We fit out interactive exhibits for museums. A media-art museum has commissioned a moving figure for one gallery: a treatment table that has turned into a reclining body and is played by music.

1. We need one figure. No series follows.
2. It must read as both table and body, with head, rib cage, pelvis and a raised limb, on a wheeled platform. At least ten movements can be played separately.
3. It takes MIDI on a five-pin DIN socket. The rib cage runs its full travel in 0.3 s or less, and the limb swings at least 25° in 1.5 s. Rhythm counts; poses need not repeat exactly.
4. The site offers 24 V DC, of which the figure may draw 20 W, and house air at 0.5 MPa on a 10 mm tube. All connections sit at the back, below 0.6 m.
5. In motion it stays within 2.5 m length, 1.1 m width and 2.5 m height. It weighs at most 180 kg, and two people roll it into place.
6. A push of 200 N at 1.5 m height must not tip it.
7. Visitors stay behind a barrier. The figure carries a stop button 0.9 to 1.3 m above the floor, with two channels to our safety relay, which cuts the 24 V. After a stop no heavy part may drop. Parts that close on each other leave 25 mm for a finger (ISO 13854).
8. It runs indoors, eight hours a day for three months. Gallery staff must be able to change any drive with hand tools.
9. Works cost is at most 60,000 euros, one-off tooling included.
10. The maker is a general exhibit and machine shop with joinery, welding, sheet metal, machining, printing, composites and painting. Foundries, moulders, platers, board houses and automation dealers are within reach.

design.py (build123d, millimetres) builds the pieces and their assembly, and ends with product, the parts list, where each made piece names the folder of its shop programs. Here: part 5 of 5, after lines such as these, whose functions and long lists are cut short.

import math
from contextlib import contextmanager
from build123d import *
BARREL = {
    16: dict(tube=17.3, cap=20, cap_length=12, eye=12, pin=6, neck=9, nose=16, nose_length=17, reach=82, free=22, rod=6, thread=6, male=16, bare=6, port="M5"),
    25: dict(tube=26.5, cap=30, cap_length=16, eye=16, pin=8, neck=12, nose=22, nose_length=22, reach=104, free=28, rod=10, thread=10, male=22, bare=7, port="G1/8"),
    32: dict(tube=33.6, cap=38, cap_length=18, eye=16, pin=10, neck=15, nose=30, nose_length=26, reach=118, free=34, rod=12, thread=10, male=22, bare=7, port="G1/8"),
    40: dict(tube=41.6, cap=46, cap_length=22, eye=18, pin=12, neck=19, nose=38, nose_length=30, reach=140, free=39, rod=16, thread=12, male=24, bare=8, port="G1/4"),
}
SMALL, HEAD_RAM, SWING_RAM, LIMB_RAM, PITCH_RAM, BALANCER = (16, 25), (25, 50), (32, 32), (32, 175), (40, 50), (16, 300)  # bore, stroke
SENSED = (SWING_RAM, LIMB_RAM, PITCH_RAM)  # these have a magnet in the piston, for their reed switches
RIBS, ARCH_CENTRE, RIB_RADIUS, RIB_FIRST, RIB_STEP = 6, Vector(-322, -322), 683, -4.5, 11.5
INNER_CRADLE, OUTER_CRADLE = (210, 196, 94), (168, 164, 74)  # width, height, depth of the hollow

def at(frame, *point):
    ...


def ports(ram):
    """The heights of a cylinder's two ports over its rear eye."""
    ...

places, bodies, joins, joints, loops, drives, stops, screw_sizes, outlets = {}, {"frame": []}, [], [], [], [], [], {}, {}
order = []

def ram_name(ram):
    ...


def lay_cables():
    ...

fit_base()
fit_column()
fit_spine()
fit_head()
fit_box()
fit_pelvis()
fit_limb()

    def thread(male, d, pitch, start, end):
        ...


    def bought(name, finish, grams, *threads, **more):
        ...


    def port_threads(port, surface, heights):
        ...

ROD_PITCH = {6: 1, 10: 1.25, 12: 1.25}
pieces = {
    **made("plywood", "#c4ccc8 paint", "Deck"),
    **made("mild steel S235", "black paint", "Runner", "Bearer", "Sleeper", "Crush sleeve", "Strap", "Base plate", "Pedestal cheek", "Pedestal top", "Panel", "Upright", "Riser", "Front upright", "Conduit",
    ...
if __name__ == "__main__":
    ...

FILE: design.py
    for ram, grams in ((SMALL, 100), (HEAD_RAM, 290), (SWING_RAM, 420), (LIMB_RAM, 640), (PITCH_RAM, 780), (BALANCER, 230)):
        size, name = BARREL[ram[0]], f"round air cylinder {ram_name(ram)}, double acting, 10 bar, aluminium caps, bushed eye" + (", magnetic piston" if ram in SENSED else "")
        shoulder = size["reach"] + ram[1]
        pieces[f"Barrel {ram_name(ram)}"] = bought(name, "aluminium", round(0.7 * grams), *port_threads(size["port"], size["cap"] / 2, ports(ram)))
        pieces[f"Rod {ram_name(ram)}"] = bought(name, "chrome", round(0.3 * grams), thread(True, size["thread"], ROD_PITCH[size["thread"]], (0, 0, shoulder), (0, 0, shoulder + size["male"])))

    def ripple(angle):
        return {f"rib {k}": angle * (-1) ** k for k in range(1, RIBS + 1)}

    product = {
        "name": "The Maiden, an air-driven figure played by MIDI",
        "yearly": 1,
        "pieces": pieces,
        "bodies": bodies,
        "joins": joins,  # screws, studs and set screws go in with medium threadlocker, and nuts have nylon inserts or are locknuts
        "joints": joints,
        "loops": loops,
        "stops": stops,
        "drives": drives,
        "tools": [{"on": f"{name}-1", "at": at(places[name][0], 0, 0, height - depth), "payload_kg": 0}  # it carries nothing
                  for name, (_, height, depth) in (("Inner cradle", INNER_CRADLE), ("Outer cradle", OUTER_CRADLE))],
        # Air: 0.5 MPa, 100 L/min from a compressor with shut-off and filter-regulator next door > coupling > 10 mm tube > dump valve > valve terminal > two tubes (4 or 6 mm) to each of
        #   the 13 cylinders, with a throttle in each port > back through the valves to two silencers. A 4 mm tube from the dump valve's inlet feeds the balancer.
        # Each 5/3 valve has a coil for each way and springs to its centre, where the axis stops and stays: a pose between the ends is timed from an end, at the speed that the throttles set.
        #   Eleven centres are closed. Those of limb and box pitch vent both lines, so that their pilot-operated check valves shut.
        # 24 V, 0.7 A from an earthed 100 W supply > two contacts in series of the safety relay in the supply box > power socket > 2 x 0.5 mm2 > board J1, 1.5 A fuse. The third pole earths the frame.
        #   This is the figure's only feed: no core is live after a stop.
        # Stop circuit: both NC contacts of the stop button > 4-core lead > stop socket > a cable of its own > the relay's two input channels, in series with the second button at the barrier;
        #   the floor mat trips it too. The relay finds a short between the channels, and closes again only by its reset button outside the barrier, never by releasing a stop button.
        #   On a stop all valves centre and hold their axes, and the dump valve vents the terminal. After the reset the controller starts with every coil off.
        #   The linkages are open: visitors stay behind the barrier, and before work on them limb, head and box are propped, then the air is shut off and the cylinders are bled.
        #   The props are still to be worked out and added; until then these three must not be worked on.
        # 5 V, 50 mA from the board's converter: controller, MIDI input (socket > J3 > optocoupler), six reed switches on swing, pitch and limb (J6 to J11).
        # 26 valve coils, 42 mA each and 13 on at most: switches Q2 to Q27, each with its flyback diode > J4 > 30-core cable > the terminal's socket. Dump valve, 105 mA: Q1 > J5 > 2-core lead.
        # No lead fits a socket of another kind: J1 is a JST VH, and of the JST XH sockets J3 has five poles, J5 three, and J6 to J11 two with one pin-out.
        "cables": lay_cables(),
        "order": order,
        "show": [
            {"move": {**ripple(14), "head": -25, "pelvis": 15, "limb": -12, "inner cradle": -20}, "seconds": 1.2},
            {"move": {**ripple(-14), "head": 9, "pelvis": 0, "box swing": 11, "outer cradle": 34, "inner cradle": 7}, "seconds": 1.2},
            {"move": {**ripple(14), "head": -25, "pelvis": 15, "limb": 15, "box swing": -11, "box pitch": 11, "outer cradle": 0}, "seconds": 1.4},
            {"move": {**ripple(-14), "head": 9, "pelvis": 0, "limb": -6, "box swing": 0, "box pitch": -11, "outer cradle": 34, "inner cradle": -20}, "seconds": 1.4},
            {"move": {**ripple(0), "head": 0, "limb": 0, "box pitch": 0, "outer cradle": 0, "inner cradle": 0}, "seconds": 1},
        ],
        "spec": {"grams": 142000, "volts": 24, "watts": 20},
    }
